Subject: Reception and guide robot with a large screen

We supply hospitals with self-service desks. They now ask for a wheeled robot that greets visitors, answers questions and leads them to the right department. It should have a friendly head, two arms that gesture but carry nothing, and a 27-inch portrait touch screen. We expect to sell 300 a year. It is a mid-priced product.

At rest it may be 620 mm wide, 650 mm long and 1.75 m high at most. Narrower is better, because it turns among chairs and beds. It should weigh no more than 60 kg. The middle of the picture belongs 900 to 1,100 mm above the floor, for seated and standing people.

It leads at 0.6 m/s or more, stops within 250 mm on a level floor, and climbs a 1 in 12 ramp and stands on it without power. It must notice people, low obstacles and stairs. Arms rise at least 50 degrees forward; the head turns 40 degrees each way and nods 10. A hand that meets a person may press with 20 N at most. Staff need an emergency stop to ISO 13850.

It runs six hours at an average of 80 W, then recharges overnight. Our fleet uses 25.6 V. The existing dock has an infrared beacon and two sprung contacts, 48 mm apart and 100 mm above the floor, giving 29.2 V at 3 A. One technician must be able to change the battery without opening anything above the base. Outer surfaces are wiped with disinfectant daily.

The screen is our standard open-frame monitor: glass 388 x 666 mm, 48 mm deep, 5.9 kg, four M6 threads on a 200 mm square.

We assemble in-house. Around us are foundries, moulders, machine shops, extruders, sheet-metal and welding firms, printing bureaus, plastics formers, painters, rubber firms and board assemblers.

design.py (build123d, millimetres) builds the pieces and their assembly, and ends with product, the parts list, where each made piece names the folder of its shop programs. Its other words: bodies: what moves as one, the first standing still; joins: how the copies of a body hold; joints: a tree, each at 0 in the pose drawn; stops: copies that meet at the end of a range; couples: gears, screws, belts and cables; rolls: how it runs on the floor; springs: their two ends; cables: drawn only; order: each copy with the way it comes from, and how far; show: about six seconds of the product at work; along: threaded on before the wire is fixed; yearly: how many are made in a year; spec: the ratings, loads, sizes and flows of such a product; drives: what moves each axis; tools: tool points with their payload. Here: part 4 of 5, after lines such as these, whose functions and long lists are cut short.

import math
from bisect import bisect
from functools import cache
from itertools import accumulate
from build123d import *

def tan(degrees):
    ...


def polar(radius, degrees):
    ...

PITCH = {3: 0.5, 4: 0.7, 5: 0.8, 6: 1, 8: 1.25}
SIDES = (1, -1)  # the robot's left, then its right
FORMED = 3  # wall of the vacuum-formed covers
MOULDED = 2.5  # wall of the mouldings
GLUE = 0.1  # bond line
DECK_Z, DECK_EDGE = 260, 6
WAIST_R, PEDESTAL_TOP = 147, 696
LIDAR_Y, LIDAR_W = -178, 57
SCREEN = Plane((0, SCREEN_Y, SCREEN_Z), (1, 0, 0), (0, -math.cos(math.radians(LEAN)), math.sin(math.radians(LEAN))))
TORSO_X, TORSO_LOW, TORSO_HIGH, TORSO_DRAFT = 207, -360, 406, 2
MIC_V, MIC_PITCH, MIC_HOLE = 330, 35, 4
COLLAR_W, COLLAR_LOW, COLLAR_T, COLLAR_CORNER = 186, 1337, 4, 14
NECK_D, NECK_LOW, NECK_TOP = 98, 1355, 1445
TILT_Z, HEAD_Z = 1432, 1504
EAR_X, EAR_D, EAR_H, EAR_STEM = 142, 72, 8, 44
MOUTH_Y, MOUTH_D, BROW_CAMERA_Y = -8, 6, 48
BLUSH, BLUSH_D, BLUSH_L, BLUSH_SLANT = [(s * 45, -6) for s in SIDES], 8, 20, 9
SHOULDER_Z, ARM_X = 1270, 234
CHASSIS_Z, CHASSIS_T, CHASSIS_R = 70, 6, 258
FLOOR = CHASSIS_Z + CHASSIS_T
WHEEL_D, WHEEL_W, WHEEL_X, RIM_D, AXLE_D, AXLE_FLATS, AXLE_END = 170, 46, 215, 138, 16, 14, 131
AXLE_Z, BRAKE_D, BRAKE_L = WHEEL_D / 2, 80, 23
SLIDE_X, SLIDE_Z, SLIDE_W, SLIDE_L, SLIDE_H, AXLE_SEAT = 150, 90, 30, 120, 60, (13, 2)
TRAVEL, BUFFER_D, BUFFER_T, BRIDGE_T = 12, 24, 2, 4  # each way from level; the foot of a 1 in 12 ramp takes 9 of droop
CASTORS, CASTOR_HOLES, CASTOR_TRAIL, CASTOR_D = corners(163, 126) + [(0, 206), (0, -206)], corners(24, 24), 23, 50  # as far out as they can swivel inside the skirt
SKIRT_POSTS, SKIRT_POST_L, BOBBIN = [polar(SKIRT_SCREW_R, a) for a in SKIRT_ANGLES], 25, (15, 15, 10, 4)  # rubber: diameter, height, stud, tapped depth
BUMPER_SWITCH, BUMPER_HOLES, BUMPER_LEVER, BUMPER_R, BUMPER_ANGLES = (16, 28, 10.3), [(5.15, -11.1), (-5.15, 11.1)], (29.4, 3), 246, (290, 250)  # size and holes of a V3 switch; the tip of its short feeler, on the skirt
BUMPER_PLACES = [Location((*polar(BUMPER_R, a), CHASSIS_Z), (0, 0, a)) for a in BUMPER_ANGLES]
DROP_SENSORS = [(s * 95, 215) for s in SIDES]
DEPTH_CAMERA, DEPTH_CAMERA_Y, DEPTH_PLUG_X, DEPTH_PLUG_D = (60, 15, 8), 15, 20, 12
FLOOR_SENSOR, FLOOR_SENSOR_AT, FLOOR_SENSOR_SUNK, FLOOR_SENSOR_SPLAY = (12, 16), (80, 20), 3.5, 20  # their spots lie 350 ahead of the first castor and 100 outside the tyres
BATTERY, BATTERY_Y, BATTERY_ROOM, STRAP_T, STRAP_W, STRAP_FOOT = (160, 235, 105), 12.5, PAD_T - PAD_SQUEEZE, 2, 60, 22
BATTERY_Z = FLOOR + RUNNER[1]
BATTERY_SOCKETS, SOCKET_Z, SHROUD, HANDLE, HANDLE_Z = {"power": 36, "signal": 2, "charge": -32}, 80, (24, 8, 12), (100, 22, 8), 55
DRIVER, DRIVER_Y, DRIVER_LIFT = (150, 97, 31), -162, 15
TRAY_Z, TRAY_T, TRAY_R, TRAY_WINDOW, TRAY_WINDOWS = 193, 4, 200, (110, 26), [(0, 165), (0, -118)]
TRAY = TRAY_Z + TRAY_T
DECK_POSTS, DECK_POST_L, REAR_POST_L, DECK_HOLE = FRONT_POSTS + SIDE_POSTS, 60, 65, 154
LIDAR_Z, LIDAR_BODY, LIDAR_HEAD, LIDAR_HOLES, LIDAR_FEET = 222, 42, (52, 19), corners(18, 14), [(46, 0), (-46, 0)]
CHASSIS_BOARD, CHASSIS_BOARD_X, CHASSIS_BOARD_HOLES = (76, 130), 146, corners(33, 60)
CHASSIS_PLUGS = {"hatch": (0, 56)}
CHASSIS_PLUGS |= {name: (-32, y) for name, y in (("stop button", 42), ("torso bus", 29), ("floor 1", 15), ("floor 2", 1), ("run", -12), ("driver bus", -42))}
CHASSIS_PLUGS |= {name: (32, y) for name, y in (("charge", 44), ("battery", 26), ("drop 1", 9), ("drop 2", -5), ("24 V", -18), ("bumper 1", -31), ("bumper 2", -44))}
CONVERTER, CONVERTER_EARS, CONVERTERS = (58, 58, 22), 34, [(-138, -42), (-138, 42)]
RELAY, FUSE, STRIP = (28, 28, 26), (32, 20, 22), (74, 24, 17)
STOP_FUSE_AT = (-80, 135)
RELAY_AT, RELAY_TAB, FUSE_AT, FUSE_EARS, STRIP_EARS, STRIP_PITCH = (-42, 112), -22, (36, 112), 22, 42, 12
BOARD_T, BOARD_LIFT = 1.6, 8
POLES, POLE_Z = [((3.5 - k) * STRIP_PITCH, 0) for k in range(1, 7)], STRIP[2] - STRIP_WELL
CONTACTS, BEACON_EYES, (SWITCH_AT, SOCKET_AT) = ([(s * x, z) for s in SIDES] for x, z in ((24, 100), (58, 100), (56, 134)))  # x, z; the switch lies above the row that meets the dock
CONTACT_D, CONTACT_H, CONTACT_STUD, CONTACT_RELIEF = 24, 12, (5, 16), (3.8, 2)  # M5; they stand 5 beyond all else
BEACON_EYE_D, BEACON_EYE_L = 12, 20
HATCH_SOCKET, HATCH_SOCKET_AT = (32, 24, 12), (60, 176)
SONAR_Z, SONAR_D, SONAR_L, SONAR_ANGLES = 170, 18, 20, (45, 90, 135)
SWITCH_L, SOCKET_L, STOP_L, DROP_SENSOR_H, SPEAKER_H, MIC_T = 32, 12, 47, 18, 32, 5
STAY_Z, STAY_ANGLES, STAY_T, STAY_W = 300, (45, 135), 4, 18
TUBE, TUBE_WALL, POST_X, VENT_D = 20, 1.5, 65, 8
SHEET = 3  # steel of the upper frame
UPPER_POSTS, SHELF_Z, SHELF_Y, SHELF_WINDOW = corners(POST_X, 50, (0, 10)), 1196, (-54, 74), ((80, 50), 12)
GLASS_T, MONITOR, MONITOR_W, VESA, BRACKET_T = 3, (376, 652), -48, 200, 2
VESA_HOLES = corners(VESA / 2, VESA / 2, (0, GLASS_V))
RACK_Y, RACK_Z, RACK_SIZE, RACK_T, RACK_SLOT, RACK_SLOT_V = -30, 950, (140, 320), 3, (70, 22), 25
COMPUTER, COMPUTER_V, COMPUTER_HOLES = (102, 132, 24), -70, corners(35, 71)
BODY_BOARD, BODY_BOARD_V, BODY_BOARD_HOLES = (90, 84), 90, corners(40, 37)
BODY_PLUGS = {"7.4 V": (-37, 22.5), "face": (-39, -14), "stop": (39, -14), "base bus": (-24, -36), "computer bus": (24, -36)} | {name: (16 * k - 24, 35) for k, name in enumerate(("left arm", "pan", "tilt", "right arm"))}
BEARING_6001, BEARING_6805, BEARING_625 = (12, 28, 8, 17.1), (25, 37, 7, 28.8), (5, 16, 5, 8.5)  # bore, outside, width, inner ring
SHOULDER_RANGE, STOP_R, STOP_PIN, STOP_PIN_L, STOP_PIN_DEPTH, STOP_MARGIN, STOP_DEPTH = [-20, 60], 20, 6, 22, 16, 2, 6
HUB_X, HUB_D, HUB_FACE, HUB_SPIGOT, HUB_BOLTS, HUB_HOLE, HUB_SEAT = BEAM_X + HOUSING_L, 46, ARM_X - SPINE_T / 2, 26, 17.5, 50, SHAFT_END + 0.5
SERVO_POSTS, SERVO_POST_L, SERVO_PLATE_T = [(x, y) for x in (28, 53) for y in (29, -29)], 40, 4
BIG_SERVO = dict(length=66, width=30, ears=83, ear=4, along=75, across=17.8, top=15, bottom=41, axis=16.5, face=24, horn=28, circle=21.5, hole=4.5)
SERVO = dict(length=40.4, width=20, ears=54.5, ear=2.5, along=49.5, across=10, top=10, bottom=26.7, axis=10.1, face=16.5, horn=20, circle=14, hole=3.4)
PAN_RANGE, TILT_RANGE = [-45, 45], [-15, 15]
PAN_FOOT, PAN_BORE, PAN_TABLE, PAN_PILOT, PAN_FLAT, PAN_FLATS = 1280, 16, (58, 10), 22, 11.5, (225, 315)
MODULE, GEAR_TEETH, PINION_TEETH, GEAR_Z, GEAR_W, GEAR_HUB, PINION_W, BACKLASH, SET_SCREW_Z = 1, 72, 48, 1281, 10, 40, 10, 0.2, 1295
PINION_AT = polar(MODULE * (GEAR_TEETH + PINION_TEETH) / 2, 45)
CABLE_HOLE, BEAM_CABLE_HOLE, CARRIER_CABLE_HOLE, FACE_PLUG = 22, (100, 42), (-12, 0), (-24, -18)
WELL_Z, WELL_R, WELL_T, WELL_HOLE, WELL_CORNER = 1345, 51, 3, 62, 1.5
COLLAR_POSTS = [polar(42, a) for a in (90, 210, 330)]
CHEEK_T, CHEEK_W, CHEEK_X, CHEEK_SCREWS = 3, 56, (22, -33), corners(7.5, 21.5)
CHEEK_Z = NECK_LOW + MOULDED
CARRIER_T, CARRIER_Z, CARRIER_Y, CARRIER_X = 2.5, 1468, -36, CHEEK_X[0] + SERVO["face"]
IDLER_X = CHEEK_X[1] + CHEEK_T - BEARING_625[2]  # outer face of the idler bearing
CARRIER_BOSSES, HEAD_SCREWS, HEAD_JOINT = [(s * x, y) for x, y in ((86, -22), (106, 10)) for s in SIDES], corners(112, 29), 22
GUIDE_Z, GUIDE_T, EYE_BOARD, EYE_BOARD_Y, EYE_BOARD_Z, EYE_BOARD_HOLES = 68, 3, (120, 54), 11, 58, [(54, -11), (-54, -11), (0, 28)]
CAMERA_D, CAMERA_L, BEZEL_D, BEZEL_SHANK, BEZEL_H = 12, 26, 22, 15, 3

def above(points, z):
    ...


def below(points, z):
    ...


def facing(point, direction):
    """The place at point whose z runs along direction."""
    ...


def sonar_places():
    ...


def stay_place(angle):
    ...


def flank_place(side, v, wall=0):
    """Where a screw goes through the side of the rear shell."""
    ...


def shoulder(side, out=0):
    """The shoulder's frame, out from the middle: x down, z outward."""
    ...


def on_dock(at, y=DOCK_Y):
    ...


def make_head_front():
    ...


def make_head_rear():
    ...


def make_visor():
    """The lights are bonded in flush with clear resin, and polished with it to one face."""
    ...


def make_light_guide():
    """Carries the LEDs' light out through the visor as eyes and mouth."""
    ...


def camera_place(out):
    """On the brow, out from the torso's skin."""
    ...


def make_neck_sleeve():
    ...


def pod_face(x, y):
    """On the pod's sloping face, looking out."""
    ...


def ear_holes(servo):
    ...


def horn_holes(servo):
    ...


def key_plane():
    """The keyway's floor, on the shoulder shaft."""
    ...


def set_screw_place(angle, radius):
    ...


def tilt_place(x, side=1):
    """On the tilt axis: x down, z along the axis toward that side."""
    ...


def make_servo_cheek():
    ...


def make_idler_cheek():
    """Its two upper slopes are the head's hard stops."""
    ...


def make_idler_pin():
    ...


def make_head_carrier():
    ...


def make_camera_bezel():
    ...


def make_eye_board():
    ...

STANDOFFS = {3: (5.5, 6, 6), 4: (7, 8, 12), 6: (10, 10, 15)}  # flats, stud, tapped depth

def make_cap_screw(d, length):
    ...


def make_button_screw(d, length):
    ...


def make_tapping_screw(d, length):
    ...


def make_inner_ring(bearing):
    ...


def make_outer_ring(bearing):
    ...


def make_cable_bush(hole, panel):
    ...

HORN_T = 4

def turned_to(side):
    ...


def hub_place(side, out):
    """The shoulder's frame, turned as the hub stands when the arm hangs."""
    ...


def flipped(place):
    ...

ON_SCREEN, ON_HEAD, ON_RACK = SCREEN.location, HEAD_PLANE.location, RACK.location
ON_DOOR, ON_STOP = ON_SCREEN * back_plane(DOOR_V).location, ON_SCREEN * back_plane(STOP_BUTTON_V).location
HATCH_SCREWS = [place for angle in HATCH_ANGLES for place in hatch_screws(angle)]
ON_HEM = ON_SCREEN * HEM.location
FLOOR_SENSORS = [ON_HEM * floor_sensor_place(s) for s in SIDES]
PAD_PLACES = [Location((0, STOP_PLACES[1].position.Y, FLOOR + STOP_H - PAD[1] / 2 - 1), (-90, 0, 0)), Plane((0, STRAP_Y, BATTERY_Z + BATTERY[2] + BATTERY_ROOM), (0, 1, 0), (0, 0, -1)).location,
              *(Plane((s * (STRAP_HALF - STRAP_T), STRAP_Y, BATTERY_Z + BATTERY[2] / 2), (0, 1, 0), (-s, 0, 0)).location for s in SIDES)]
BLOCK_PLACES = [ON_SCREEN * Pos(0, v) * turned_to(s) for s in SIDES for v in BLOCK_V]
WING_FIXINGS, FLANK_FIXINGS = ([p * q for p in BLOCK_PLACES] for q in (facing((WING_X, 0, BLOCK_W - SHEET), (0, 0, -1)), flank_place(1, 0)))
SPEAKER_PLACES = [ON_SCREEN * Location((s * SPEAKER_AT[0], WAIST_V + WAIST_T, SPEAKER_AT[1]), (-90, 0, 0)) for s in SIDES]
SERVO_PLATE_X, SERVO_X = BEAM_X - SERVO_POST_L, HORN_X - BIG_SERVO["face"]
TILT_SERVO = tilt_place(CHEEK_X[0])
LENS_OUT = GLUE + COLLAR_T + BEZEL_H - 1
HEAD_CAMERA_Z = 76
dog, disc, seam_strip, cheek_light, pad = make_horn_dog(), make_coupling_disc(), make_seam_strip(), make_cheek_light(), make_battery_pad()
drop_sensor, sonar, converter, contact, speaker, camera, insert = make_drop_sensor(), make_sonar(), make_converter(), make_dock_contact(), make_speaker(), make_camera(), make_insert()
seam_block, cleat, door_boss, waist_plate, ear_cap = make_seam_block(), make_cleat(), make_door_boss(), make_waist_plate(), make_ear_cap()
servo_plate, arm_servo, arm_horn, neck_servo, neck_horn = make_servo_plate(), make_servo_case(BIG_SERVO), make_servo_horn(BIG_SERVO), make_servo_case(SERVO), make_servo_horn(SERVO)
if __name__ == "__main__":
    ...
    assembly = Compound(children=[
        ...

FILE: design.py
        *[p * make_button_screw(4, 10) for p in above(COLLAR_POSTS, WELL_Z + WELL_T)],  # Collar screw
        camera_place(GLUE + COLLAR_T) * make_camera_bezel(),  # Camera bezel
        camera_place(LENS_OUT) * camera,  # Collar camera
        Pos(0, 0, NECK_LOW) * make_neck_sleeve(),  # Neck sleeve
        make_servo_cheek(),  # Servo cheek
        make_idler_cheek(),  # Idler cheek
        *[p * make_cap_screw(4, 16) for p in above(CHEEK_SCREWS, CHEEK_Z + CHEEK_T)],  # Cheek screw
        TILT_SERVO * neck_servo,  # Tilt servo

        *[TILT_SERVO * p * make_cap_screw(3, 6) for p in above(ear_holes(SERVO), SERVO["ear"])],  # Tilt servo screw
        TILT_SERVO * neck_horn,  # Tilt servo horn
        tilt_place(IDLER_X) * make_outer_ring(BEARING_625),  # Idler bearing outer
        tilt_place(IDLER_X) * make_inner_ring(BEARING_625),  # Idler bearing inner
        tilt_place(-CARRIER_X) * make_idler_pin(),  # Idler pin
        tilt_place(-CARRIER_X - CARRIER_T, -1) * make_button_screw(3, 8),  # Idler screw
        make_head_carrier(),  # Head carrier
        Pos(*CARRIER_CABLE_HOLE, CARRIER_Z) * make_cable_bush(CABLE_HOLE, CARRIER_T),  # Carrier bush
        *[TILT_SERVO * p * make_button_screw(3, 6) for p in above(horn_holes(SERVO), SERVO["face"] + CARRIER_T)],  # Carrier screw
        ON_HEAD * make_head_front(),  # Head front
        *[ON_HEAD * p * insert for p in below(CARRIER_BOSSES, -CARRIER_Y) + below(HEAD_SCREWS, HEAD_JOINT)],  # Head insert
        *[ON_HEAD * p * make_cap_screw(4, 8) for p in below(CARRIER_BOSSES, -CARRIER_Y - CARRIER_T) + below(HEAD_SCREWS, HEAD_JOINT - MOULDED)],  # Head screw
        ON_HEAD * make_head_rear(),  # Head rear
        *[facing((s * EAR_X, 0, HEAD_Z), (s, 0, 0)) * ear_cap for s in SIDES],  # Ear cap
        ON_HEAD * make_visor(),  # Visor
        ON_HEAD * make_light_guide(),  # Light guide
        *[ON_HEAD * Pos(*at, GUIDE_Z + GUIDE_T) * turned_to(s) * cheek_light for s, at in zip(SIDES, BLUSH)],  # Cheek light
        ON_HEAD * Pos(0, EYE_BOARD_Y, EYE_BOARD_Z) * make_eye_board(),  # Eye board
        *[ON_HEAD * p * make_tapping_screw(2.9, 9.5) for p in below(EYE_BOARD_HOLES, EYE_BOARD_Z)],  # Eye board screw
        ON_HEAD * Pos(0, BROW_CAMERA_Y, HEAD_CAMERA_Z) * camera,  # Head camera
    ])


# ======================================================================== The product
AL, AL_SHEET, STEEL, STEEL_SHEET, STAINLESS = "aluminium 6061-T6", "aluminium 5052-H32", "mild steel S235", "steel DC01", "stainless steel 304"
WHITE, GREY, DARK, BLACK, SILVER = "#e8ebe4 paint", "#a9aca6 paint", "#5d665f paint", "black paint", "#b9bcbd paint"
MADE = {
    (AL, "aluminium"): ["Chassis", "Wheel slide", "Axle cap", "Pillar", "Spring bridge", "Horn dog", "Shoulder housing", "Shoulder spacer", "Arm hub", "Pan housing", "Pan spacer", "Pan shaft", "Pan gear", "Arm spine"],
    (AL, "anodised aluminium"): ["Ear cap", "Camera bezel"],
    (AL_SHEET, "aluminium"): ["Servo plate", "Servo cheek", "Idler cheek", "Head carrier", "Lidar bracket", "Shoulder beam", "Rear stay", "Hatch stay"],
    (AL_SHEET, BLACK): ["Slot roof"],
    (AL_SHEET, WHITE): ["Door", "Deck plate"],
    ("stainless steel 303", "stainless steel"): ["Idler pin"],
    ("hardened shaft steel", "steel"): ["Guide rod"],
    ("alloy steel 42CrMo4", "blackened steel"): ["Shoulder shaft"],
    (STAINLESS, "stainless steel"): ["Battery strap", "Battery stop"],
    (STEEL, BLACK): ["Tray", "Lower post", "Cap plate", "Frame lid", "Upper post", "Shelf"],
    (STEEL_SHEET, BLACK): ["Left screen bracket", "Right screen bracket", "Rack plate"],
    (STEEL_SHEET, GREY): ["Waist plate"],
    ("spring steel", "zinc steel"): ["Suspension spring"],
    ("brass C360", "nickel"): ["Dock contact"],
    ("acetal (POM)", "white plastic"): ["Pan pinion", "Shoulder cap", "Coupling disc"],
    ("rubber", "black rubber"): ["Buffer"],
    ("foam", "black rubber"): ["Battery pad"],
    ("ABS", WHITE): ["Skirt", "Base cover", "Hatch", "Pedestal front", "Pedestal rear", "Torso front", "Torso rear", "Head front", "Head rear", "Left arm inner", "Left arm outer", "Right arm inner", "Right arm outer"],
    ("ABS", GREY): ["Collar", "Nape"],
    ("ABS", DARK): ["Side panel"],
    ("ABS", SILVER): ["Neck sleeve"],
    ("PC", "black plastic"): ["Visor"],
    ("PC", "#8fdcf5 plastic"): ["Light guide"],
    ("acrylic", "#5c3450 plastic"): ["Cheek light"],
    ("PA12", WHITE): ["Left hand", "Right hand", "Sensor pod"],
    ("ABS", "black plastic"): ["Dock panel"],
    ("ABS", "white plastic"): ["Seam block", "Seam strip", "Cleat", "Door boss", "Pedestal block", "Battery runner"],
    ("FR4", "green plastic"): ["Chassis board", "Body board", "Eye board"],
}
STANDARD = {
    "ISO4762 M3x5": ["Computer screw"],
    "ISO4762 M3x6": ["Lidar screw", "Chassis board screw", "Body board screw", "Pan servo screw", "Tilt servo screw"],
    "ISO4762 M3x14": ["Pinion screw"],
    "ISO4762 M3x16": ["Bumper switch screw"],
    "ISO4762 M4x6": ["Tray screw"],
    "ISO4762 M4x8": ["Wheel driver screw", "Arm servo screw", "Head screw"],
    "ISO4762 M4x10": ["Pedestal block screw", "Seam block screw", "Shoulder housing screw", "Servo plate screw", "Pan housing screw"],
    "ISO4762 M4x12": ["Arm bolt"],
    "ISO4762 M4x16": ["Cheek screw"],
    "ISO4762 M5x8": ["Beam screw", "Battery screw"],
    "ISO4762 M5x10": ["Hatch stay screw"],
    "ISO4762 M5x12": ["Hub screw"],
    "ISO4762 M5x30": ["Axle cap screw"],
    "ISO4762 M6x10": ["Frame bolt"],
    "ISO4762 M6x12": ["Monitor screw"],
    "ISO4762 M6x16": ["Guide rod screw", "Stay foot screw"],
    "ISO4762 M8x20": ["Pillar screw"],
    "ISO7380 M3x6": ["Carrier screw", "Terminal screw"],
    "ISO7380 M3x8": ["Idler screw", "Horn dog screw"],
    "ISO7380 M3x10": ["Speaker screw"],
    "ISO7380 M4x6": ["Skirt screw"],
    "ISO7380 M4x8": ["Waist plate screw", "Rear stay screw", "Hatch screw"],
    "ISO7380 M4x10": ["Flank screw", "Collar screw"],
    "ISO7380 M4x12": ["Door screw"],
    "ISO7380 M6x16": ["Castor bolt"],
    "ISO4017 M6x16": ["Deck screw"],
    "ISO4026 M4x8": ["Gear set screw"],
    "TAPPING 2.9x9.5": ["Eye board screw"],
    "TAPPING 3.5x19": ["Arm screw"],
    "TAPPING 4.2x9.5": ["Slot roof screw"],
    "ISO10511 M3": ["Speaker nut"],
    "ISO7040 M6": ["Castor nut"],
    "ISO4032 M5": ["Dock contact nut"],
    "ISO4032 M6": ["Deck standoff nut"],
    "INSERT M4x6": ["Pedestal block insert", "Seam block insert", "Door boss insert", "Cleat insert", "Head insert"],
    "BEARING 6001": ["Shoulder bearing outer", "Shoulder bearing inner"],
    "BEARING 6805": ["Pan bearing outer", "Pan bearing inner"],
    "BEARING 625": ["Idler bearing outer", "Idler bearing inner"],
}


def thread(male, d, z0, z1, at=(0, 0), pitch=None):
    return {"male": male, "d": d, "pitch": pitch or PITCH[d], "from": [*at, z0], "to": [*at, z1]}


def unit(name, material, finish, grams, *threads):
    return {"bought": name, "material": material, "finish": finish, "grams": grams, **({"threads": list(threads)} if threads else {})}


def standoff_unit(d, length, grams):
    flats, stud, depth = STANDOFFS[d]
    return unit(f"brass hexagon spacer M{d} x {length}, with stud and tapped end", "brass", "brass", grams, thread(True, d, 0, -stud), thread(False, d, length, length - depth))


def panel_nut_unit(d, pitch, flats, high, grams):
    return unit(f"thin panel nut M{d}x{pitch}, hexagon {flats}, {high} thick, brass", "brass", "nickel", grams, thread(False, d, 0, high, pitch=pitch))


def horn_unit(name, servo, grams):
    return unit(name, "aluminium", "aluminium", grams, *(thread(False, 3, servo["face"], servo["face"] - HORN_T, p) for p in horn_holes(servo)))


CASTOR = "swivel castor, top plate 60 x 60, 50 x 20 rubber, 40 kg"
HUB_MOTOR = "6.5 inch brushless hub servo motor with tyre, encoder and spring-applied 5 N m brake, 24 V 150 W, 5 N m rated, 12 N m peak"
ARM_SERVO = "serial-bus servo 66 x 30, steel gears, 7.4 V, 60 kg cm, absolute encoder, torque limit and overload cut-out, with disc horn"
NECK_SERVO = "serial-bus servo 40 x 20, steel gears, 7.4 V, 35 kg cm, absolute encoder, torque limit and overload cut-out, with disc horn"
TOUCH_MONITOR = "27 inch open-frame touch monitor, 12 V 30 W, VESA 200"
STOP = "latching emergency stop switch, 22 mm barrel, 40 mm mushroom, 2 NC, 24 V 5 A"
UNITS = {
    "Castor plate": unit(CASTOR, "zinc steel", "zinc steel", 86),
    "Castor fork": unit(CASTOR, "zinc steel", "zinc steel", 93),
    "Castor wheel": unit(CASTOR, "rubber", "grey", 33),
    "Hub motor stator": unit(HUB_MOTOR, "steel", "steel", 1500),
    "Hub motor rotor": unit(HUB_MOTOR, "aluminium", BLACK, 1000),
    "Wheel brake": unit(HUB_MOTOR, "steel", "zinc steel", 600),
    "Tyre": unit(HUB_MOTOR, "rubber", "black rubber", 400),
    "Ball bush": unit("linear ball bush 12 x 21 x 57, long, 657 N", "bearing steel", "ground steel", 80),
    "Skirt bobbin": unit("rubber buffer mount 15 x 15 M4, stud 10 mm and tapped hole", "rubber", "black rubber", 7.6, thread(True, 4, 0, -BOBBIN[2]), thread(False, 4, BOBBIN[1], BOBBIN[1] - BOBBIN[3])),
    "Bumper switch": unit("snap-action switch 28 x 16 x 10 with a short set spring-steel feeler, light force, pretravel 1.6 at most, 5 A 250 V", "pa6", "black plastic", 7),
    "Shoulder key": unit("parallel key DIN6885 A 4 x 4 x 16, steel C45", "steel", "steel", 1.9),
    "Hub washer": unit("large or penny washer ISO7093 M5, 15 x 1, zinc steel", "steel", "zinc steel", 1.2),
    **{name: unit("heavy washer DIN7349 M6, 17 x 3, zinc steel", "steel", "zinc steel", 4.6) for name in ("Deck washer", "Monitor washer")},
    **{name: unit("heavy washer DIN7349 M4, 12 x 1.6, zinc steel", "steel", "zinc steel", 1.2) for name in ("Pedestal block washer", "Seam block washer", "Flank washer")},
    "Shoulder stop pin": unit("hardened dowel pin ISO8734, 6 m6 x 22", "bearing steel 100Cr6", "steel", 4.8),
    "Pan stop pin": unit("hardened dowel pin ISO8734, 4 m6 x 14", "bearing steel 100Cr6", "steel", 1.4),
    "Beam bush": unit("snap-in cable bush for a 22 mm hole in a 5 mm panel, nylon", "pa6", "black plastic", 1),
    "Carrier bush": unit("snap-in cable bush for a 22 mm hole in a 2.5 mm panel, nylon", "pa6", "black plastic", 0.8),
    "Riser bush": unit("snap-in cable bush for a 70 mm hole in a 6 mm panel, nylon", "pa6", "black plastic", 5),
    **{name: unit(f"grommet strip for {t} mm sheet, nylon, cut to length", "pa6", "black plastic", grams) for name, t, grams in (("Tray liner", TRAY_T, 3.5), ("Shelf liner", SHEET, 3), ("Rack liner", RACK_T, 2))},
    "Skirt standoff": standoff_unit(4, SKIRT_POST_L, 9),
    "Wheel driver standoff": standoff_unit(4, DRIVER_LIFT, 5),
    "Collar standoff": standoff_unit(4, 40, 14),
    "Servo standoff": standoff_unit(4, SERVO_POST_L, 14),
    "Deck standoff": standoff_unit(6, DECK_POST_L, 43),
    "Stay standoff": standoff_unit(6, REAR_POST_L, 47),
    "Chassis board standoff": standoff_unit(3, BOARD_LIFT, 1.8),
    "Body board standoff": standoff_unit(3, BOARD_LIFT, 1.8),
    "Battery": unit("LiFePO4 battery pack 25.6 V 30 Ah with protection board (BMS), thermistor, RS485 gauge, on-off input, handle and shrouded keyed sockets", "abs", "#2a5caa plastic", 5900),
    "Fuse holder": unit("blade fuse holder with 20 A fuse, 32 V", "pa6", "black plastic", 18),
    "Stop fuse holder": unit("blade fuse holder with 2 A fuse, 32 V", "pa6", "black plastic", 18),
    "Main switch": unit("latching metal push switch 19 mm, 32 V 3 A", "stainless steel", "stainless steel", 28, thread(True, 19, 0, -16, pitch=1)),
    "Main switch nut": panel_nut_unit(19, 1, 22, 3, 3.4),
    "Charging socket": unit("charging socket GX16, 2 pins, 125 V 7 A", "zinc", "nickel", 9, thread(True, 16, 0, -10, pitch=1)),
    "Charging socket nut": panel_nut_unit(16, 1, 19, 2.5, 2.4),
    "Hatch socket": unit("keyed latching wire socket with plug, 14 poles, 9 A", "pa6", "white plastic", 14),
    "Terminal strip": unit("barrier terminal block, 6 poles at 12 mm, 600 V 25 A", "pa6", "black plastic", 55, *(thread(False, 3, POLE_Z, POLE_Z - 8, p) for p in POLES)),
    "Terminal link": unit("over-barrier shorting link, 12 mm pitch, 25 A", "brass", "nickel", 1.5),
    "Motor relay": unit("power relay with 1 s off-delay, 24 V coil, 40 A contact", "pa6", "black plastic", 36),
    "Logic converter": unit("potted DC-DC converter 24 V to 12 V 10 A", "aluminium", "aluminium", 150),
    "Servo converter": unit("potted DC-DC converter 24 V to 7.4 V 20 A", "aluminium", "aluminium", 150),
    "Wheel driver": unit("two-channel hub servo driver, 24 V, 15 A a channel, RS485, braking stop input, two brake outputs", "aluminium", BLACK, 430),
    "Computer": unit("fanless Android computer RK3588 with audio amplifier, 12 V 15 W", "aluminium", BLACK, 380),
    "Lidar": unit("2D time-of-flight lidar, 25 m, 12 V 2 W", "pc", "black plastic", 165, *(thread(False, 3, 0, 6, p) for p in LIDAR_HOLES)),
    "Drop sensor": unit("infrared distance sensor, M18 barrel, 5 V", "abs", "#e0a020 plastic", 22, thread(True, 18, 0, -25, pitch=1)),
    "Drop sensor nut": panel_nut_unit(18, 1, 24, 4, 8),
    "Floor sensor": unit("time-of-flight distance sensor, 12 mm barrel, 2 m, 100 Hz, 5 V", "abs", "black plastic", 4),
    "Depth camera": unit("USB time-of-flight depth camera 60 x 15 x 8, 100 x 75 degrees, 5 V 2 W", "aluminium", "black plastic", 16),
    "Beacon receiver": unit("hooded infrared beacon receiver, 38 kHz, 12 mm barrel, 5 V", "abs", "#301018 plastic", 4),
    "Ultrasonic sensor": unit("ultrasonic range sensor, 18 mm barrel, 5 V", "abs", "black plastic", 10),
    "Monitor": unit(TOUCH_MONITOR, "steel", BLACK, 3400, *(thread(False, 6, MONITOR_W, MONITOR_W + 12, p) for p in VESA_HOLES)),
    "Display": unit(TOUCH_MONITOR, "glass", "#e9eef8 plastic", 2100),
    "Screen glass": unit(TOUCH_MONITOR, "glass", "#16181a plastic", 430),
    "Microphone bar": unit("USB array of four microphones, 5 V", "abs", "black plastic", 9),
    "Speaker": unit("2 inch loudspeaker, 4 ohm 5 W", "steel", BLACK, 105),
    "Collar camera": unit("USB barrel camera 12 x 26, 5 V", "aluminium", "black plastic", 7),
    "Head camera": unit("USB barrel camera 12 x 26, 5 V", "aluminium", "black plastic", 7),
    "Stop switch": unit(STOP, "pa6", "#e8c010 plastic", 38, thread(True, 22, 0, -14, pitch=1.5)),
    "Stop button": unit(STOP, "pa6", "#c0281e plastic", 12),
    "Stop switch nut": panel_nut_unit(22, 1.5, 27, 3, 6.4),
    "Arm servo": unit(ARM_SERVO, "aluminium", "black plastic", 158),
    "Arm servo horn": horn_unit(ARM_SERVO, BIG_SERVO, 8),
    "Pan servo": unit(NECK_SERVO, "aluminium", "black plastic", 62),
    "Pan servo horn": horn_unit(NECK_SERVO, SERVO, 4),
    "Tilt servo": unit(NECK_SERVO, "aluminium", "black plastic", 62),
    "Tilt servo horn": horn_unit(NECK_SERVO, SERVO, 4),
}
PIECES = {name: {"folder": name.lower().replace(" ", "_"), "material": material, "finish": finish} for (material, finish), names in MADE.items() for name in names}
PIECES |= {name: {"bought": standard} for standard, names in STANDARD.items() for name in names} | UNITS
HANDS = ("left", "right")


def n(name, *numbers):
    """Copies by their numbers; the first if none is given."""
    return [f"{name}-{k}" for k in numbers or (1,)]


def every(name, count):
    return n(name, *range(1, count + 1))


def share(name, k, each=1):
    """The copies that belong to side or set k."""
    return n(name, *range((k - 1) * each + 1, k * each + 1))


def firsts(*names):
    return [f"{name}-1" for name in names]


def joined(how, ones, others):
    """Joins copy by copy; a shorter list is shared out evenly."""
    count = max(len(ones), len(others))
    return [[ones[k * len(ones) // count], others[k * len(others) // count], how] for k in range(count)]


def put(copies, way=(0, 0, 1), travel=60):
    return {"put": [copies] if isinstance(copies, str) else copies, "from": list(way), "travel": travel}


def each(copies, places, travel=40):
    """One step a copy, each along its own z."""
    return [put(copy, tuple(Plane(place).z_dir), travel) for copy, place in zip(copies, places)]


def group(name, *steps):
    return {"group": name, "steps": list(steps)}


def first(*copies):
    return {"put": list(copies)}


UNDER, FRONT, REAR, LEFT, RIGHT = (0, 0, -1), (0, -1, 0), (0, 1, 0), (1, 0, 0), (-1, 0, 0)
OUT, IN, DOWN_GLASS, DOOR_OUT = tuple(SCREEN.z_dir), tuple(-SCREEN.z_dir), tuple(-SCREEN.y_dir), tuple(Plane(ON_DOOR).z_dir)
DOOR_IN = tuple(-v for v in DOOR_OUT)
BACK_OFF = tuple((-SCREEN.z_dir - SCREEN.y_dir * tan(TORSO_DRAFT)).normalized())  # along the shoulders, from under the collar


def running_gear(k, side):
    hand = HANDS[k - 1]
    return [
        group(f"{hand} drive", first(f"Wheel slide-{k}"), put(share("Ball bush", k, 2), travel=70),
              put([f"{name}-{k}" for name in ("Hub motor stator", "Hub motor rotor", "Wheel brake", "Tyre")], UNDER), put(f"Axle cap-{k}", UNDER, 30), put(share("Axle cap screw", k, 4), UNDER)),
        put(f"@{hand} drive", travel=200), put(f"Suspension spring-{k}", travel=70),
        group(f"{hand} bridge", first(f"Spring bridge-{k}"), put(share("Buffer", k + 2, 2), UNDER, 10)), put(f"@{hand} bridge", travel=30), put(share("Guide rod screw", k + 2, 2), travel=30),
    ]


def shoulder_drive(k, side):
    out, inward, hand = (side, 0, 0), (-side, 0, 0), HANDS[k - 1]
    bearings = [[f"Shoulder bearing {ring}-{2 * k - i}" for ring in ("outer", "inner")] for i in (1, 0)]
    return [
        group(f"{hand} housing", first(f"Shoulder housing-{k}"), put(bearings[0], inward, 20), put(f"Shoulder spacer-{k}", out, 40), put(bearings[1], out, 20), put(f"Shoulder stop pin-{k}", out, 25)),
        put(f"@{hand} housing", out, 30), put(share("Shoulder housing screw", k, 4), out, 30), put(share("Servo standoff", k, 4), inward, 20),
        {"put": [f"Shoulder shaft-{k}"], "path": [[-side * 62, 0, 0], [0, 130, 0]]}, put(f"Shoulder key-{k}", tuple(Plane(hub_place(side, 0) * key_plane().location).z_dir), 15),
    ]


def arm_servo_steps(k, side):
    """A servo goes in and comes out past the finished neck drive."""
    out, inward, hand = (side, 0, 0), (-side, 0, 0), HANDS[k - 1]
    return [
        {"put": [f"Coupling disc-{k}"], "path": [[-side * 9, 0, 0], [0, 130, 0]]},
        group(f"{hand} servo", first(f"Servo plate-{k}"), put([f"Arm servo-{k}", f"Arm servo horn-{k}"], inward, 40), put(share("Arm servo screw", k, 4), inward),
              put(f"Horn dog-{k}", out, 20), put(share("Horn dog screw", k, 4), out, 20)),
        {"put": [f"@{hand} servo"], "path": [[-side * 9, 0, 0], [0, 0, -9.5], [0, 130, 0]]}, *[put(n("Servo plate screw", 4 * k - i, 4 * k - i - 2), inward, 20) for i in (0, 1)],
    ]


def arm_steps(k, side):
    out, inward, hand = (side, 0, 0), (-side, 0, 0), HANDS[k - 1]
    shell = hand.capitalize()
    return [
        group(f"{hand} arm", first(f"Arm hub-{k}"), put(f"Arm spine-{k}", out, 20), put(share("Arm bolt", k, 4), out, 30), put(f"{shell} arm inner-1", inward, 70),
              put(f"{shell} hand-1", out, 50), put(f"{shell} arm outer-1", out, 40), put(share("Arm screw", k, 6), inward, 40)),
        put(f"@{hand} arm", out, 60), put(f"Hub washer-{k}", out, 70), put(f"Hub screw-{k}", out, 80), put(f"Shoulder cap-{k}", out, 20),
    ]


def both_sides(steps):
    return [step for k, side in enumerate(SIDES, 1) for step in steps(k, side)]


def fitted_blocks():
    steps = []
    for k, place in enumerate(BLOCK_PLACES, 1):
        steps += [group(f"seam block {k}", first(f"Seam block-{k}"), put(f"Seam block insert-{2 * k - 1}", IN, 15), *each([f"Seam block insert-{2 * k}"], [place * flank_place(1, 0)], 15)), put(f"@seam block {k}", IN, 90)]
    return steps


def pedestal_blocks(*numbers):
    return [put(n("Pedestal block", *numbers), travel=40), put(n("Pedestal block insert", *numbers), travel=15)]


ORDER = [
    first("Chassis-1"),
    *[put([f"Castor {part}-{k}" for part in ("plate", "fork", "wheel")], UNDER) for k in range(1, 7)], put(every("Castor bolt", 24), travel=22), put(every("Castor nut", 24), UNDER, 10),
    put(every("Guide rod", 4)), put(every("Guide rod screw", 4), UNDER, 30), put(every("Buffer", 4), travel=110),
    *both_sides(running_gear),
    put(every("Drop sensor", 2)), put(every("Drop sensor nut", 2), UNDER, 30), put(every("Pillar", 4)), put(n("Pillar screw", 1, 2, 3, 4), UNDER, 30),
    put(every("Battery runner", 2)), group("front stop", first("Battery stop-2"), put("Battery pad-1", REAR, 20)), put("@front stop"),
    group("strap", first("Battery strap-1"), *each(n("Battery pad", 2, 3, 4), PAD_PLACES[1:], 20)), put("@strap"),
    put(every("Hatch stay", 2)), put(n("Battery screw", 1, 2, 3, 4, 7, 8) + every("Hatch stay screw", 2)),
    put(every("Wheel driver standoff", 4), travel=20), put("Wheel driver-1"), put(every("Wheel driver screw", 4)),
    put(every("Bumper switch", 2) + every("Skirt standoff", 4), UNDER, 20), put(every("Bumper switch screw", 4) + every("Skirt bobbin", 4), UNDER, 20), put("Skirt-1", UNDER, 80), put(every("Skirt screw", 4), UNDER, 20),
    group("lower frame", first("Tray-1"), put(every("Lower post", 4)), put("Cap plate-1"), put("Riser bush-1", travel=20), put(every("Tray liner", 2) + every("Deck standoff", 4) + every("Stay standoff", 2), travel=20),
          put(every("Deck standoff nut", 6), UNDER, 20)),
    put("@lower frame"), put(n("Pillar screw", 5, 6, 7, 8), travel=30),
    put("Battery-1", REAR, 350), {"put": ["Battery stop-1"], "path": [[0, 0, 6], [0, 150, 0]]}, put(n("Battery screw", 5, 6), travel=12),
    group("lidar", first("Lidar bracket-1"), put("Lidar-1"), put(every("Lidar screw", 4), UNDER, 30)), put("@lidar"),
    put(firsts("Logic converter", "Servo converter", "Motor relay", "Fuse holder", "Stop fuse holder"), travel=80),
    group("terminals", first("Terminal strip-1"), put(every("Terminal link", 2), travel=20), put(every("Terminal screw", 6), travel=20)), put("@terminals", travel=80),
    *[put(n("Tray screw", *some), travel=40) for some in ((1, 2, 3, 4), (5, 6, 7, 8, 11), (9,), (10,), (12, 13))],
    put(every("Chassis board standoff", 4), travel=20), put("Chassis board-1"), put(every("Chassis board screw", 4), travel=20),
    put(every("Rear stay", 2)), put(every("Stay foot screw", 2), travel=30),
    group("pedestal front", first("Pedestal front-1"), put(every("Side panel", 2), REAR, 200), put("Slot roof-1", UNDER), *pedestal_blocks(3, 4)),
    put("@pedestal front", travel=450), put(every("Slot roof screw", 2), FRONT, 20),
    group("upper frame", first("Frame lid-1"), put(every("Upper post", 4)), put("Shelf-1"), put("Rack plate-1", REAR, 40), put("Left screen bracket-1", LEFT), put("Right screen bracket-1", RIGHT), put("Shelf liner-1", travel=20), put("Rack liner-1", REAR, 20),
          put("Computer-1", REAR, 130), put(every("Computer screw", 4), REAR), put(every("Body board standoff", 4), REAR), put("Body board-1", REAR, 130), put(every("Body board screw", 4), REAR)),
    put("@upper frame"), put(every("Frame bolt", 4), travel=30),
    group("pedestal rear", first("Pedestal rear-1"), *pedestal_blocks(1, 2)), put("@pedestal rear", REAR, 250),
    put(every("Pedestal block washer", 4), travel=20), put(every("Pedestal block screw", 4), travel=20), *each(every("Rear stay screw", 2), [stay_place(a) for a in STAY_ANGLES]),
    group("shoulders", first("Shoulder beam-1"), put("Beam bush-1", travel=20), *both_sides(shoulder_drive),
          group("pan housing", first("Pan housing-1"), put(n("Pan bearing outer") + n("Pan bearing inner"), UNDER, 20), put("Pan spacer-1"), put(n("Pan bearing outer", 2) + n("Pan bearing inner", 2), travel=20), put("Pan stop pin-1", travel=15)),
          put("@pan housing"), put(every("Pan housing screw", 4)), put("Pan shaft-1", travel=80), put("Pan gear-1", UNDER, 30), *each(every("Gear set screw", 2), [set_screw_place(a, 0) for a in PAN_FLATS], 15),
          put(firsts("Pan servo", "Pan servo horn")), put(every("Pan servo screw", 4)), put("Pan pinion-1", UNDER, 30), put(every("Pinion screw", 4), UNDER, 30), put(every("Collar standoff", 3))),
    put("@shoulders"), put(every("Beam screw", 4), UNDER, 20), *both_sides(arm_servo_steps),
    group("sensor pod", first("Sensor pod-1"), *each(n("Depth camera"), [ON_HEM * pod_face(0, 0)], 20), *each(every("Floor sensor", 2), map(flipped, FLOOR_SENSORS), 30)),
    group("torso front", first("Torso front-1"), put("Microphone bar-1", IN, 80), *fitted_blocks(), put(every("Seam strip", 2), IN, 40), *each(["@sensor pod"], [ON_HEM], 30)),
    put("@torso front", OUT, 200), put(every("Seam block washer", 4), IN, 20), put(every("Seam block screw", 4), IN, 20),
    put(firsts("Monitor", "Display", "Screen glass"), OUT, 80), put(every("Monitor washer", 4), IN, 20), put(every("Monitor screw", 4), IN, 20),
    group("collar", first("Collar-1"), *each(firsts("Camera bezel", "Collar camera"), [camera_place(0)] * 2)),
    put("@collar", travel=80), put(every("Collar screw", 3)), put("Neck sleeve-1"),
    group("tilt", first("Servo cheek-1"), put(firsts("Tilt servo", "Tilt servo horn"), LEFT), put(every("Tilt servo screw", 4), LEFT, 30),
          group("idler", first("Idler cheek-1"), put(firsts("Idler bearing outer", "Idler bearing inner"), RIGHT, 15), put("Idler pin-1", RIGHT, 15)), put("@idler", FRONT, 80),
          put("Head carrier-1", travel=70), put("Carrier bush-1", travel=20), put(every("Carrier screw", 4), LEFT, 15), put("Idler screw-1", RIGHT, 15)),
    put("@tilt", travel=110), put(every("Cheek screw", 4), travel=130),
    group("lights", first("Light guide-1"), put(every("Cheek light", 2), FRONT, 20), put("Head camera-1", REAR), put("Eye board-1", REAR), put(every("Eye board screw", 3), REAR, 20)),
    group("face", first("Visor-1"), put("@lights", REAR)),
    group("head front", first("Head front-1"), put(every("Head insert", 8), REAR), put("@face", FRONT, 70)),
    put("@head front", FRONT, 150), put(every("Head screw", 4), REAR), put(every("Ear cap", 2), REAR), put("Head rear-1", REAR, 150), put(share("Head screw", 2, 4), REAR, 100),
    group("torso rear", first("Torso rear-1"), put(every("Door boss", 4), DOOR_IN, 20), put(every("Door boss insert", 4), DOOR_IN, 20), put(every("Cleat", 2), DOWN_GLASS, 30), put(every("Cleat insert", 4), DOWN_GLASS, 15),
          put(firsts("Stop switch", "Stop button"), DOOR_OUT), put("Stop switch nut-1", DOOR_IN), put("Nape-1")),
    put("@torso rear", BACK_OFF, 400), *each(every("Flank washer", 4), FLANK_FIXINGS, 20), *each(every("Flank screw", 4), FLANK_FIXINGS, 20),
    *[step for k, s in enumerate(SIDES, 1) for step in (group(f"waist {k}", first(f"Waist plate-{k}"), put(f"Speaker-{k}", tuple(SCREEN.y_dir)), put(share("Speaker screw", k, 4), DOWN_GLASS), put(share("Speaker nut", k, 4), tuple(SCREEN.y_dir))),
                                                       {"put": [f"@waist {k}"], "path": [[0, 0, -50], [s * 220, 0, 0]]})],
    put(every("Waist plate screw", 4), DOWN_GLASS, 20), put("Door-1", DOOR_OUT), put(every("Door screw", 4), DOOR_OUT, 20),
    *both_sides(arm_steps),
    put("Base cover-1", FRONT, 400), put("Deck plate-1", LEFT, 350), put(every("Deck washer", 2), travel=10), put(every("Deck screw", 4), travel=18),
    group("dock panel", first("Dock panel-1"), put([*every("Dock contact", 2), *every("Beacon receiver", 2), *firsts("Main switch", "Charging socket")], REAR),
          put([*every("Dock contact nut", 2), *firsts("Main switch nut", "Charging socket nut")], FRONT, 40), put(n("Dock contact nut", 3, 4), FRONT, 40)),
    group("hatch", first("Hatch-1"), *each(every("Ultrasonic sensor", 3), sonar_places()), put("@dock panel", REAR), put("Hatch socket-1", UNDER, 20)),
    put("@hatch", REAR, 250), *each(every("Hatch screw", 4), HATCH_SCREWS),
]

BODIES = {"frame": ["Chassis-1"]}
JOINTS, DRIVES, STOPS = [], [], []


def hinge(name, on, moves, at, axis, limits=None, **more):
    JOINTS.append({"name": name, "type": "hinge", "on": on, "moves": moves, "at": list(at), "axis": list(axis), **({"range": limits} if limits else {}), **more})


for k, (side, hand) in enumerate(zip(SIDES, HANDS), 1):
    BODIES[f"{hand} slide"] = [*(f"{name}-{k}" for name in ("Wheel slide", "Axle cap", "Hub motor stator", "Wheel brake")), *share("Ball bush", k, 2), *share("Axle cap screw", k, 4)]
    BODIES[f"{hand} wheel"] = [f"Hub motor rotor-{k}", f"Tyre-{k}"]
    BODIES[f"{hand} arm"] = [*firsts(*(f"{hand.capitalize()} {part}" for part in ("arm inner", "arm outer", "hand"))),
                             *(f"{name}-{k}" for name in ("Arm servo horn", "Horn dog", "Coupling disc", "Shoulder shaft", "Shoulder spacer", "Shoulder key", "Arm hub", "Arm spine", "Hub washer", "Hub screw", "Shoulder cap")),
                             *share("Shoulder bearing inner", k, 2), *share("Horn dog screw", k, 4), *share("Arm bolt", k, 4), *share("Arm screw", k, 6)]
    JOINTS.append({"name": f"{hand} suspension", "type": "slide", "on": "frame", "moves": f"{hand} slide", "at": [side * SLIDE_X, 0, SLIDE_Z + SLIDE_H / 2], "axis": [0, 0, 1], "range": [-TRAVEL, TRAVEL]})
    hinge(f"{hand} wheel", f"{hand} slide", f"{hand} wheel", (side * WHEEL_X, 0, AXLE_Z), LEFT)
    hinge(f"{hand} shoulder", "frame", f"{hand} arm", (side * HUB_X, 0, SHOULDER_Z), RIGHT, SHOULDER_RANGE)
    STOPS += [{"joint": f"{hand} suspension", "at": at, "between": [f"Wheel slide-{k}", f"Buffer-{buffer}"]} for at, buffer in ((-TRAVEL, 2 * k), (TRAVEL, 2 * k + 4))]
    DRIVES += [{"joint": f"{hand} wheel", "by": [f"Hub motor stator-{k}", f"Hub motor rotor-{k}"], "rated": 5, "peak": 12, "speed": 475, "brake": True},
               {"joint": f"{hand} shoulder", "by": [f"Arm servo-{k}", f"Arm servo horn-{k}"], "rated": 2.4, "peak": 5.9, "speed": 60}]
for k, (x, y) in enumerate(CASTORS, 1):
    BODIES[f"castor fork {k}"], BODIES[f"castor wheel {k}"] = n("Castor fork", k), n("Castor wheel", k)
    hinge(f"castor swivel {k}", "frame", f"castor fork {k}", (x, y, CHASSIS_Z), (0, 0, 1))
    hinge(f"castor wheel {k}", f"castor fork {k}", f"castor wheel {k}", (x, y + CASTOR_TRAIL, CASTOR_D / 2), LEFT)
BODIES["pan pinion"] = [*firsts("Pan servo horn", "Pan pinion"), *every("Pinion screw", 4)]
BODIES["neck"] = [*firsts("Pan shaft", "Pan spacer", "Pan gear", "Neck sleeve", "Servo cheek", "Idler cheek", "Tilt servo", "Idler bearing outer"),
                  *every("Pan bearing inner", 2), *every("Gear set screw", 2), *every("Cheek screw", 4), *every("Tilt servo screw", 4)]
BODIES["head"] = [*firsts("Tilt servo horn", "Idler bearing inner", "Idler pin", "Idler screw", "Head carrier", "Head front", "Head rear", "Visor", "Light guide", "Eye board", "Head camera"),
                  "Carrier bush-1", *every("Carrier screw", 4), *every("Head insert", 8), *every("Head screw", 8), *every("Ear cap", 2), *every("Cheek light", 2), *every("Eye board screw", 3)]
hinge("head pan", "frame", "neck", (0, 0, NECK_LOW), (0, 0, 1), PAN_RANGE)
hinge("pan pinion", "frame", "pan pinion", (*PINION_AT, GEAR_Z), (0, 0, 1))
hinge("head tilt", "neck", "head", (0, 0, TILT_Z), LEFT, TILT_RANGE)
DRIVES += [{"joint": "head pan", "by": firsts("Pan servo", "Pan servo horn"), "rated": 1.5, "peak": 4.5, "speed": 60},
           {"joint": "head tilt", "by": firsts("Tilt servo", "Tilt servo horn"), "rated": 1.1, "peak": 3.2, "speed": 45}]

JOINS = [
    *joined("glue", every("Ball bush", 4), every("Wheel slide", 2)), *joined("glue", share("Buffer", 2, 4), every("Spring bridge", 2)),
    *joined("glue", [*every("Buffer", 4), *every("Battery runner", 2)], n("Chassis")), *joined("glue", n("Battery pad"), n("Battery stop", 2)), *joined("glue", n("Battery pad", 2, 3, 4), n("Battery strap")),
    *joined("snap", [*every("Tray liner", 2), *firsts("Riser bush", "Shelf liner", "Rack liner", "Beam bush", "Carrier bush")], firsts("Tray", "Tray", "Cap plate", "Shelf", "Rack plate", "Shoulder beam", "Head carrier")),
    *joined("weld", every("Lower post", 4), n("Tray")), *joined("weld", every("Lower post", 4), n("Cap plate")),
    *joined("weld", every("Upper post", 4), n("Frame lid")), *joined("weld", every("Upper post", 4), n("Shelf")),
    *joined("weld", n("Upper post", 2, 4), n("Rack plate")), *joined("weld", n("Upper post", 2, 4), firsts("Left screen bracket", "Right screen bracket")),
    *joined("glue", [*every("Ultrasonic sensor", 3), *firsts("Dock panel", "Hatch socket")], n("Hatch")), *joined("glue", every("Beacon receiver", 2), n("Dock panel")),
    *joined("glue", [*every("Floor sensor", 2), "Depth camera-1"], n("Sensor pod")), *joined("glue", [*every("Seam strip", 2), "Sensor pod-1"], n("Torso front")),
    *joined("glue", [*every("Side panel", 2), "Slot roof-1"], n("Pedestal front")), *joined("glue", every("Pedestal block", 4), firsts("Pedestal rear", "Pedestal front")),
    *joined("glue", [*every("Seam block", 4), "Microphone bar-1"], n("Torso front")), *joined("glue", [*every("Door boss", 4), *every("Cleat", 2), "Nape-1"], n("Torso rear")),
    # The inserts are knurled and melted in
    *joined("press", every("Pedestal block insert", 4), every("Pedestal block", 4)),
    *joined("press", every("Seam block insert", 8), every("Seam block", 4)), *joined("press", every("Door boss insert", 4), every("Door boss", 4)),
    *joined("press", every("Cleat insert", 4), every("Cleat", 2)), *joined("press", every("Head insert", 8), n("Head front")),
    *joined("press", every("Shoulder bearing outer", 4), every("Shoulder housing", 2)), *joined("press", every("Shoulder stop pin", 2), every("Shoulder housing", 2)),
    *joined("snap", every("Shoulder cap", 2), firsts("Left arm outer", "Right arm outer")),
    *joined("press", [*every("Pan bearing outer", 2), "Pan stop pin-1"], n("Pan housing")), *joined("glue", n("Idler bearing outer"), n("Idler cheek")),
    *joined("glue", n("Camera bezel"), n("Collar")), *joined("glue", n("Collar camera"), n("Camera bezel")),
    *joined("glue", n("Visor"), firsts("Head front", "Light guide")), *joined("glue", ["Head camera-1", *every("Cheek light", 2)], n("Light guide")), *joined("glue", every("Ear cap", 2), n("Head front")),
]


# ======================================================================== Cables
def lead(d, colour, *way):
    """A cable from corner to corner, bent to four diameters at each. A body's name says what carries the corners after it."""
    spots, on = [], "frame"
    for item in way:
        if isinstance(item, str):
            on = item
        else:
            spots.append((on, Vector(item)))
    runs = [(b - a).normalized() for (_, a), (_, b) in zip(spots, spots[1:])]
    through = [(*spots[0], runs[0])]
    for (on, corner), before, after in zip(spots[1:], runs, runs[1:]):
        reach = max(4 * d * tan(before.get_angle(after) / 2), d)
        through += [(on, corner - before * reach, before), (on, corner + after * reach, after)]
    through.append((*spots[-1], runs[-1]))
    return {"d": d, "finish": f"{colour} plastic", "through": [[on, [round(v, 2) for v in at], [round(v, 4) for v in run]] for on, at, run in through]}


def off(place, start, length):
    """A cable's first two corners: start along the place's z, and length further on."""
    return [(place * Pos(0, 0, z)).position for z in (start, start + length)]


def pole(k, side, length=26, z=0):
    """Out of the terminal strip's front (-1) or rear (+1). Poles 1 and 2, linked: 24 V; 3 and 4, linked: 0 V; 5: 12 V; 6: the stop loop."""
    return off(facing((*POLES[k - 1], TRAY + 6 + z), (0, side, 0)), STRIP[1] / 2, length)


def side_of(at, size, way, across, high, length):
    """Out of a side of a unit on the tray."""
    return off(facing((at[0] + across * abs(way[1]), at[1] + across * abs(way[0]), TRAY + high), way), size[bool(way[1])] / 2, length)


def chassis_plug(name, z, from_x=None):
    """Down into the chassis board from the height z; with from_x, along a lane from there."""
    x, y = CHASSIS_PLUGS[name]
    return [(from_x, y, z)] * (from_x is not None) + [(CHASSIS_BOARD_X + x, y, high) for high in (z, TRAY + BOARD_LIFT + BOARD_T)]


def down_to_chassis(name, x, y):
    """Down the riser at x and y, and across the tray into the chassis board."""
    lane = chassis_plug(name, MID, 40)
    return [*riser(x, y)[::-1], (*lane[0][:2], DECK_Z + 30), *lane]


def body_plug(name, y, z):
    """From the height z, along a lane at y, into the body board."""
    x, board_y, plug_z = (ON_RACK * Pos(0, BODY_BOARD_V, BOARD_LIFT + BOARD_T) * Pos(*BODY_PLUGS[name])).position
    return [(x, y, z), (x, y, plug_z), (x, board_y, plug_z)]


def port(x, side, length):
    """Into the computer's top (+1) or bottom (-1)."""
    return off(facing((x, PORT_Y, RACK_Z + COMPUTER_V), (0, 0, side)), COMPUTER[1] / 2, length)[::-1]


def down_to_port(x, y=28):
    """Through the shelf's window, and behind the body board."""
    return [(x, y, SHELF_Z + 25), (x, y, RACK_Z + RACK_SLOT_V), *port(x, 1, PORT_TO_SLOT)]


def to_monitor(x, v):
    return off(ON_SCREEN * flipped(Pos(x, v)), -MONITOR_W, 30)[::-1]


def through_neck(angle):
    """Down the pan shaft; the length below it takes the twist."""
    x, y = polar(3.5, angle)
    return ["neck", (x, y, NECK_LOW + 18), "frame", (x, y, PAN_FOOT - 22)]


def riser(x, y):
    return [(x, y, DECK_Z + 120), (x, y, PEDESTAL_TOP + 40)]


def from_battery(name, across=0):
    """Out of a socket, and up through the tray's rear window."""
    x, z = BATTERY_SOCKETS[name] + across, BATTERY_Z + SOCKET_Z
    return [(x, BATTERY_Y + BATTERY[1] / 2, z), (x, REAR_WAY, z)]


def over_hatch(k, start, *way):
    """From the back of a unit up the inside of the hatch, to the socket's k-th way."""
    x, y, z = HATCH_SOCKET_AT[0] + 3.5 * (4 - k), HATCH_SOCKET_AT[1] + HATCH_SOCKET[1] / 2, DECK_Z - FORMED - HATCH_SOCKET[2] + 3
    return [*start, *way, (x, y + 13, z), (x, y, z)]


def into_driver(x, z):
    return [(x, FRONT_WAY, z), (x, FRONT_WAY, FLOOR + DRIVER_LIFT + DRIVER[2])]


(_, REAR_WAY), (_, FRONT_WAY) = TRAY_WINDOWS
PORT_Y, PORT_TO_SLOT = RACK_Y + RACK_T + COMPUTER[2] / 2 + 2, RACK_SLOT_V - COMPUTER_V - COMPUTER[1] / 2
LOW, MID, HIGH = TRAY + 25, TRAY + 37, TRAY + 47  # the levels at which cables cross the tray
LANE_X = POST_X + TUBE  # between the posts and the deck's standoffs

LOGIC, POWER = CONVERTERS
DROPS = [off(Pos(x, y, FLOOR), DROP_SENSOR_H, 30) for x, y in DROP_SENSORS]
SONARS = [off(flipped(place), SONAR_L, 16) for place in sonar_places()]
BUMPERS = [[(place * Pos(x, y, z)).position for x, y, z in ((0, -BUMPER_SWITCH[1] / 2, -7), (0, -30, -7), (19, -42, -7), (19, -42, 40))] for place in BUMPER_PLACES]  # round the chassis's edge

# 25.6 V, from the battery's power socket through the 20 A fuse to the terminal strip; 2.5 mm2, and 1.5 to the converters and the second fuse. The main switch turns the pack's BMS on and off.
# Motor rail, 25.6 V 18 A at most: through the relay to the wheel driver (5 A a motor at the tyres' grip, 15 A in the phases, 0.5 A a brake; one cable for phases, encoder and brake) and the servo converter.
# Control supply, 25.6 V behind the 2 A fuse: the chassis board, and from it the stop loop through the stop button's first contact and the board's run relay to the wheel driver's stop input and the motor relay's coil.
# The run relay opens on the stop button, a floor or drop sensor, the bumper, a charging cord or a silent bus, and closes again only when it is reset on the screen. Reverse is for docking, at 0.1 m/s.
# The stop button's second contact goes to the body board, which halts arms and head at once.
# 7.4 V 20 A: servo converter, body board, and through a fuse each the arm servos (2 x 6 A at stall) and the pan and tilt servos (2 x 3.5 A). They report angle and current, and give way at their rated torque.
# 12 V 10 A: logic converter, terminal strip, computer (1.5 A), monitor (2.5 A); the lidar takes 12 V and data from the computer.
# 5 V: chassis board to two floor, two drop and three ultrasonic sensors, two beacon receivers and two bumper switches; body board to the eye board; USB to three cameras, microphones and touch. The computer drives both speakers.
# Charge, 29.2 V 3 A: dock contacts and socket each through a fuse, a diode and a sense input of their own on the chassis board, then to the battery's charge socket. Neither is live from the other.
# RS485: computer, body board, chassis board, wheel driver, the battery's gauge. All the hatch's leads end in one plug, whose cable has a loop to draw the hatch back by. There is no fan.
# Each kind of lead has a plug of its own on the chassis board: supply Micro-Fit, charge VH, run XA, stop button XH 2, bus XH 3, battery XH 5, bumpers PH 2, floor and drop sensors PH 3, hatch Mini-Fit.
# Signal, 12 V and coil cables hold their return core, and are drawn to one of their poles, without lugs or plug shells
CABLES = [
    lead(4, "red", *from_battery("power", 5), *side_of(FUSE_AT, FUSE, REAR, BATTERY_SOCKETS["power"] + 5 - FUSE_AT[0], 15, REAR_WAY - FUSE_AT[1] - FUSE[1] / 2)[::-1]),
    lead(4, "red", *side_of(FUSE_AT, FUSE, FRONT, -6, 15, 25), *pole(1, 1)[::-1]),
    lead(4, "black", *from_battery("power", -5), (31, REAR_WAY, MID), (6, 130, MID), (6, 85, MID), *pole(3, 1)[::-1]),
    lead(4, "grey", *from_battery("charge"), (-32, REAR_WAY, HIGH), (LANE_X, 120, HIGH), (150, 116, HIGH), *chassis_plug("charge", MID)),
    lead(4, "grey", *from_battery("signal"), (2, REAR_WAY, MID + 4), (LANE_X, 126, MID + 4), (170, 112, MID + 4), (194, 55, MID), *chassis_plug("battery", MID)),
    lead(4, "red", *pole(2, 1), (18, 70, TRAY + 15), *side_of(RELAY_AT, RELAY, LEFT, -7, 15, 25)[::-1]),
    lead(4, "red", *side_of(RELAY_AT, RELAY, FRONT, -6, 18, 20)[:1], *into_driver(RELAY_AT[0] - 6, TRAY + 18)),
    lead(4, "black", *pole(3, -1)[:1], *into_driver(STRIP_PITCH / 2, TRAY + 6)),
    *[lead(5, "black", f"{hand} slide", (s * AXLE_END, 0, AXLE_Z), (s * 108, 0, AXLE_Z), "frame", (s * 100, -45, AXLE_Z + 30), (s * 89, -90, AXLE_Z + 25), (s * 89, -145, AXLE_Z + 25), (s * (DRIVER[0] / 2 - 11), -145, AXLE_Z + 25))
      for s, hand in zip(SIDES, HANDS)],
    lead(3, "red", *side_of(RELAY_AT, RELAY, RIGHT, 4, 15, 70), *side_of(POWER, CONVERTER, REAR, 12, 12, 20)[::-1]),
    lead(3, "black", *pole(4, 1, 32), *side_of(POWER, CONVERTER, LEFT, 2, 8, 30)[::-1]),
    lead(3, "red", *pole(1, -1, 30), (10, -46, LOW), (-60, -46, LOW + 3), *side_of(LOGIC, CONVERTER, LEFT, -2, 14, 20)[::-1]),
    lead(3, "black", *pole(4, -1, 40), *side_of(LOGIC, CONVERTER, LEFT, -10, 7, 30)[::-1]),
    lead(3, "yellow", *pole(5, -1, 22), *side_of(LOGIC, CONVERTER, LEFT, 8, 7, 30)[::-1]),
    lead(3, "grey", *pole(6, 1, 22), (-26, 44, TRAY + 14), (-10, 80, TRAY + 6), *side_of(RELAY_AT, RELAY, LEFT, 7, 6, 22)[::-1]),
    lead(3, "red", *pole(2, 1, 14, 5), (12, 40, HIGH - 6), (-20, 135, HIGH - 4), (-55, 150, HIGH - 2), (-80, 172, LOW), *side_of(STOP_FUSE_AT, FUSE, REAR, -8, 15, 18)[::-1]),
    lead(3, "grey", *pole(6, -1, 20, 5)[:1], *into_driver(-2.5 * STRIP_PITCH, TRAY + 11)),
    lead(3, "grey", *side_of(STOP_FUSE_AT, FUSE, FRONT, 8, 19, 14), (-68, 86, HIGH + 6), (LANE_X, 84, HIGH + 6), (150, 20, HIGH + 6), *chassis_plug("24 V", HIGH)),
    lead(3, "grey", *pole(6, 1, 18, 5), (-20, 34, MID), (25, 8, MID - 5), *chassis_plug("run", LOW + 4, 60)),
    lead(3, "grey", *into_driver(30, LOW)[::-1], (45, -80, LOW), *chassis_plug("driver bus", LOW + 4, 45)),
    *[lead(3, "grey", *DROPS[k], (s * 110, 180, 175), (s * 110, 180, LOW), *way, *chassis_plug(f"drop {k + 1}", LOW + 2))
      for k, s, way in ((0, 1, [(175, 105, LOW), (200, 40, LOW)]), (1, -1, [(-50, 196, LOW - 8), (100, 170, LOW - 8), (182, 108, LOW - 8), (208, 25, LOW - 4)]))],
    lead(3, "grey", *BUMPERS[0], (120, -172, 175), (120, -172, LOW), *chassis_plug("bumper 1", LOW + 8)),
    lead(3, "grey", *BUMPERS[1], (60, -225, 150), (128, -166, 175), (128, -166, LOW), (190, -80, LOW), *chassis_plug("bumper 2", LOW)),
    *[lead(3, colour, *over_hatch(k, start, *way)) for k, (colour, start, way) in enumerate((
        ("grey", SONARS[0], [(128, 202, 215)]), ("grey", off(flipped(on_dock(BEACON_EYES[0])), BEACON_EYE_L, 36), [(72, 232, 205)]), ("grey", off(flipped(on_dock(SWITCH_AT)), SWITCH_L, 16), [(64, 236, 200)]),
        ("red", off(flipped(on_dock(CONTACTS[0])), CONTACT_STUD[1], 36), [(50, 236, 200)]), ("grey", SONARS[1], [(30, 230, 215)]), ("black", off(flipped(on_dock(CONTACTS[1])), CONTACT_STUD[1], 42), [(-24, 230, 200)]),
        ("grey", off(flipped(on_dock(SOCKET_AT)), SOCKET_L, 40), [(-50, 230, 210)]), ("grey", off(flipped(on_dock(BEACON_EYES[1])), BEACON_EYE_L, 42), [(-64, 222, 210)]), ("grey", SONARS[2], [(-140, 180, 210), (-50, 216, 226)])))],
    lead(7, "black", *off(facing((*HATCH_SOCKET_AT, DECK_Z - FORMED - HATCH_SOCKET[2] / 2), FRONT), HATCH_SOCKET[1] / 2, 36), (120, 132, HIGH), (165, 160, LOW + 4), (205, 100, MID), *chassis_plug("hatch", HIGH + 4)),

    lead(4, "black", (-20, LIDAR_Y + LIDAR_W / 2, HIGH), (-20, PORT_Y, HIGH), port(-20, -1, 20)[1]),
    lead(5, "grey", *pole(5, -1, 26, 5), (-14, -38, DECK_Z), *riser(-8, PORT_Y)[:1], port(-8, -1, 20)[1]),
    lead(5, "grey", *pole(4, -1, 26, 5), (0, -38, DECK_Z), *riser(6, -22), *to_monitor(6, -200)),
    lead(7, "black", *side_of(POWER, CONVERTER, LEFT, -12, 16, 30), (-40, 10, DECK_Z + 30), *riser(18, 14), *body_plug("7.4 V", 42, PEDESTAL_TOP + 140)),
    lead(3, "grey", *body_plug("base bus", 22, PEDESTAL_TOP + 140)[::-1], *down_to_chassis("torso bus", 8, 26)),
    lead(3, "red", *off(flipped(ON_STOP) * Pos(4, 0), STOP_L, 19), (-4, 42, RACK_Z), *down_to_chassis("stop button", -4, 28)),
    lead(3, "grey", *off(flipped(ON_STOP) * Pos(-4, 0), STOP_L, 19), *body_plug("stop", 24, RACK_Z + RACK_SIZE[1] / 2 - 30)),
    *[lead(3, "grey", *off(flipped(place), FLOOR_SENSOR[1], 7), (s * 76, -134, PEDESTAL_TOP - 40), (s * 76, -134, PEDESTAL_TOP + 30), *down_to_chassis(f"floor {k}", 20 + 5 * s, -4 - 5 * s))
      for k, (s, place) in enumerate(zip(SIDES, FLOOR_SENSORS), 1)],
    lead(4, "black", *off(flipped(ON_HEM * pod_face(DEPTH_PLUG_X, DEPTH_CAMERA_Y)), DEPTH_CAMERA[2], 20), (66, -142, PEDESTAL_TOP - 36), (66, -140, PEDESTAL_TOP + 40), *port(30, -1, 55)),
    lead(3, "grey", *body_plug("computer bus", 14, RACK_Z + RACK_SLOT_V)[::-1], *port(-BODY_PLUGS["computer bus"][0], 1, PORT_TO_SLOT)),
    *[lead(d, "black", *port(x, 1, PORT_TO_SLOT)[::-1], *to_monitor(x, -5)) for d, x in ((5, -6), (3, 4))],  # video and touch
    *[lead(3, "black", *off(place, SPEAKER_H, 14), (s * 165, -45, PEDESTAL_TOP - 15), (s * 165, -20, PEDESTAL_TOP + 50), *port(s * 42, -1, 60)) for s, place in zip(SIDES, SPEAKER_PLACES)],
    lead(3, "black", *off(ON_SCREEN * flipped(Pos(24, MIC_V)), FORMED + MIC_T, 43), (24, -42, SHELF_Z + 60), *down_to_port(14)),
    lead(3, "black", *off(flipped(camera_place(LENS_OUT)), CAMERA_L, 26), (-12, -42, SHELF_Z + 60), *down_to_port(-34, 26)),
    *[lead(4, "black", *off(flipped(shoulder(s, SERVO_X) * Pos(36, 0)), BIG_SERVO["bottom"], 25), *body_plug(f"{hand} arm", 12, SHELF_Z)) for s, hand in zip(SIDES, HANDS)],
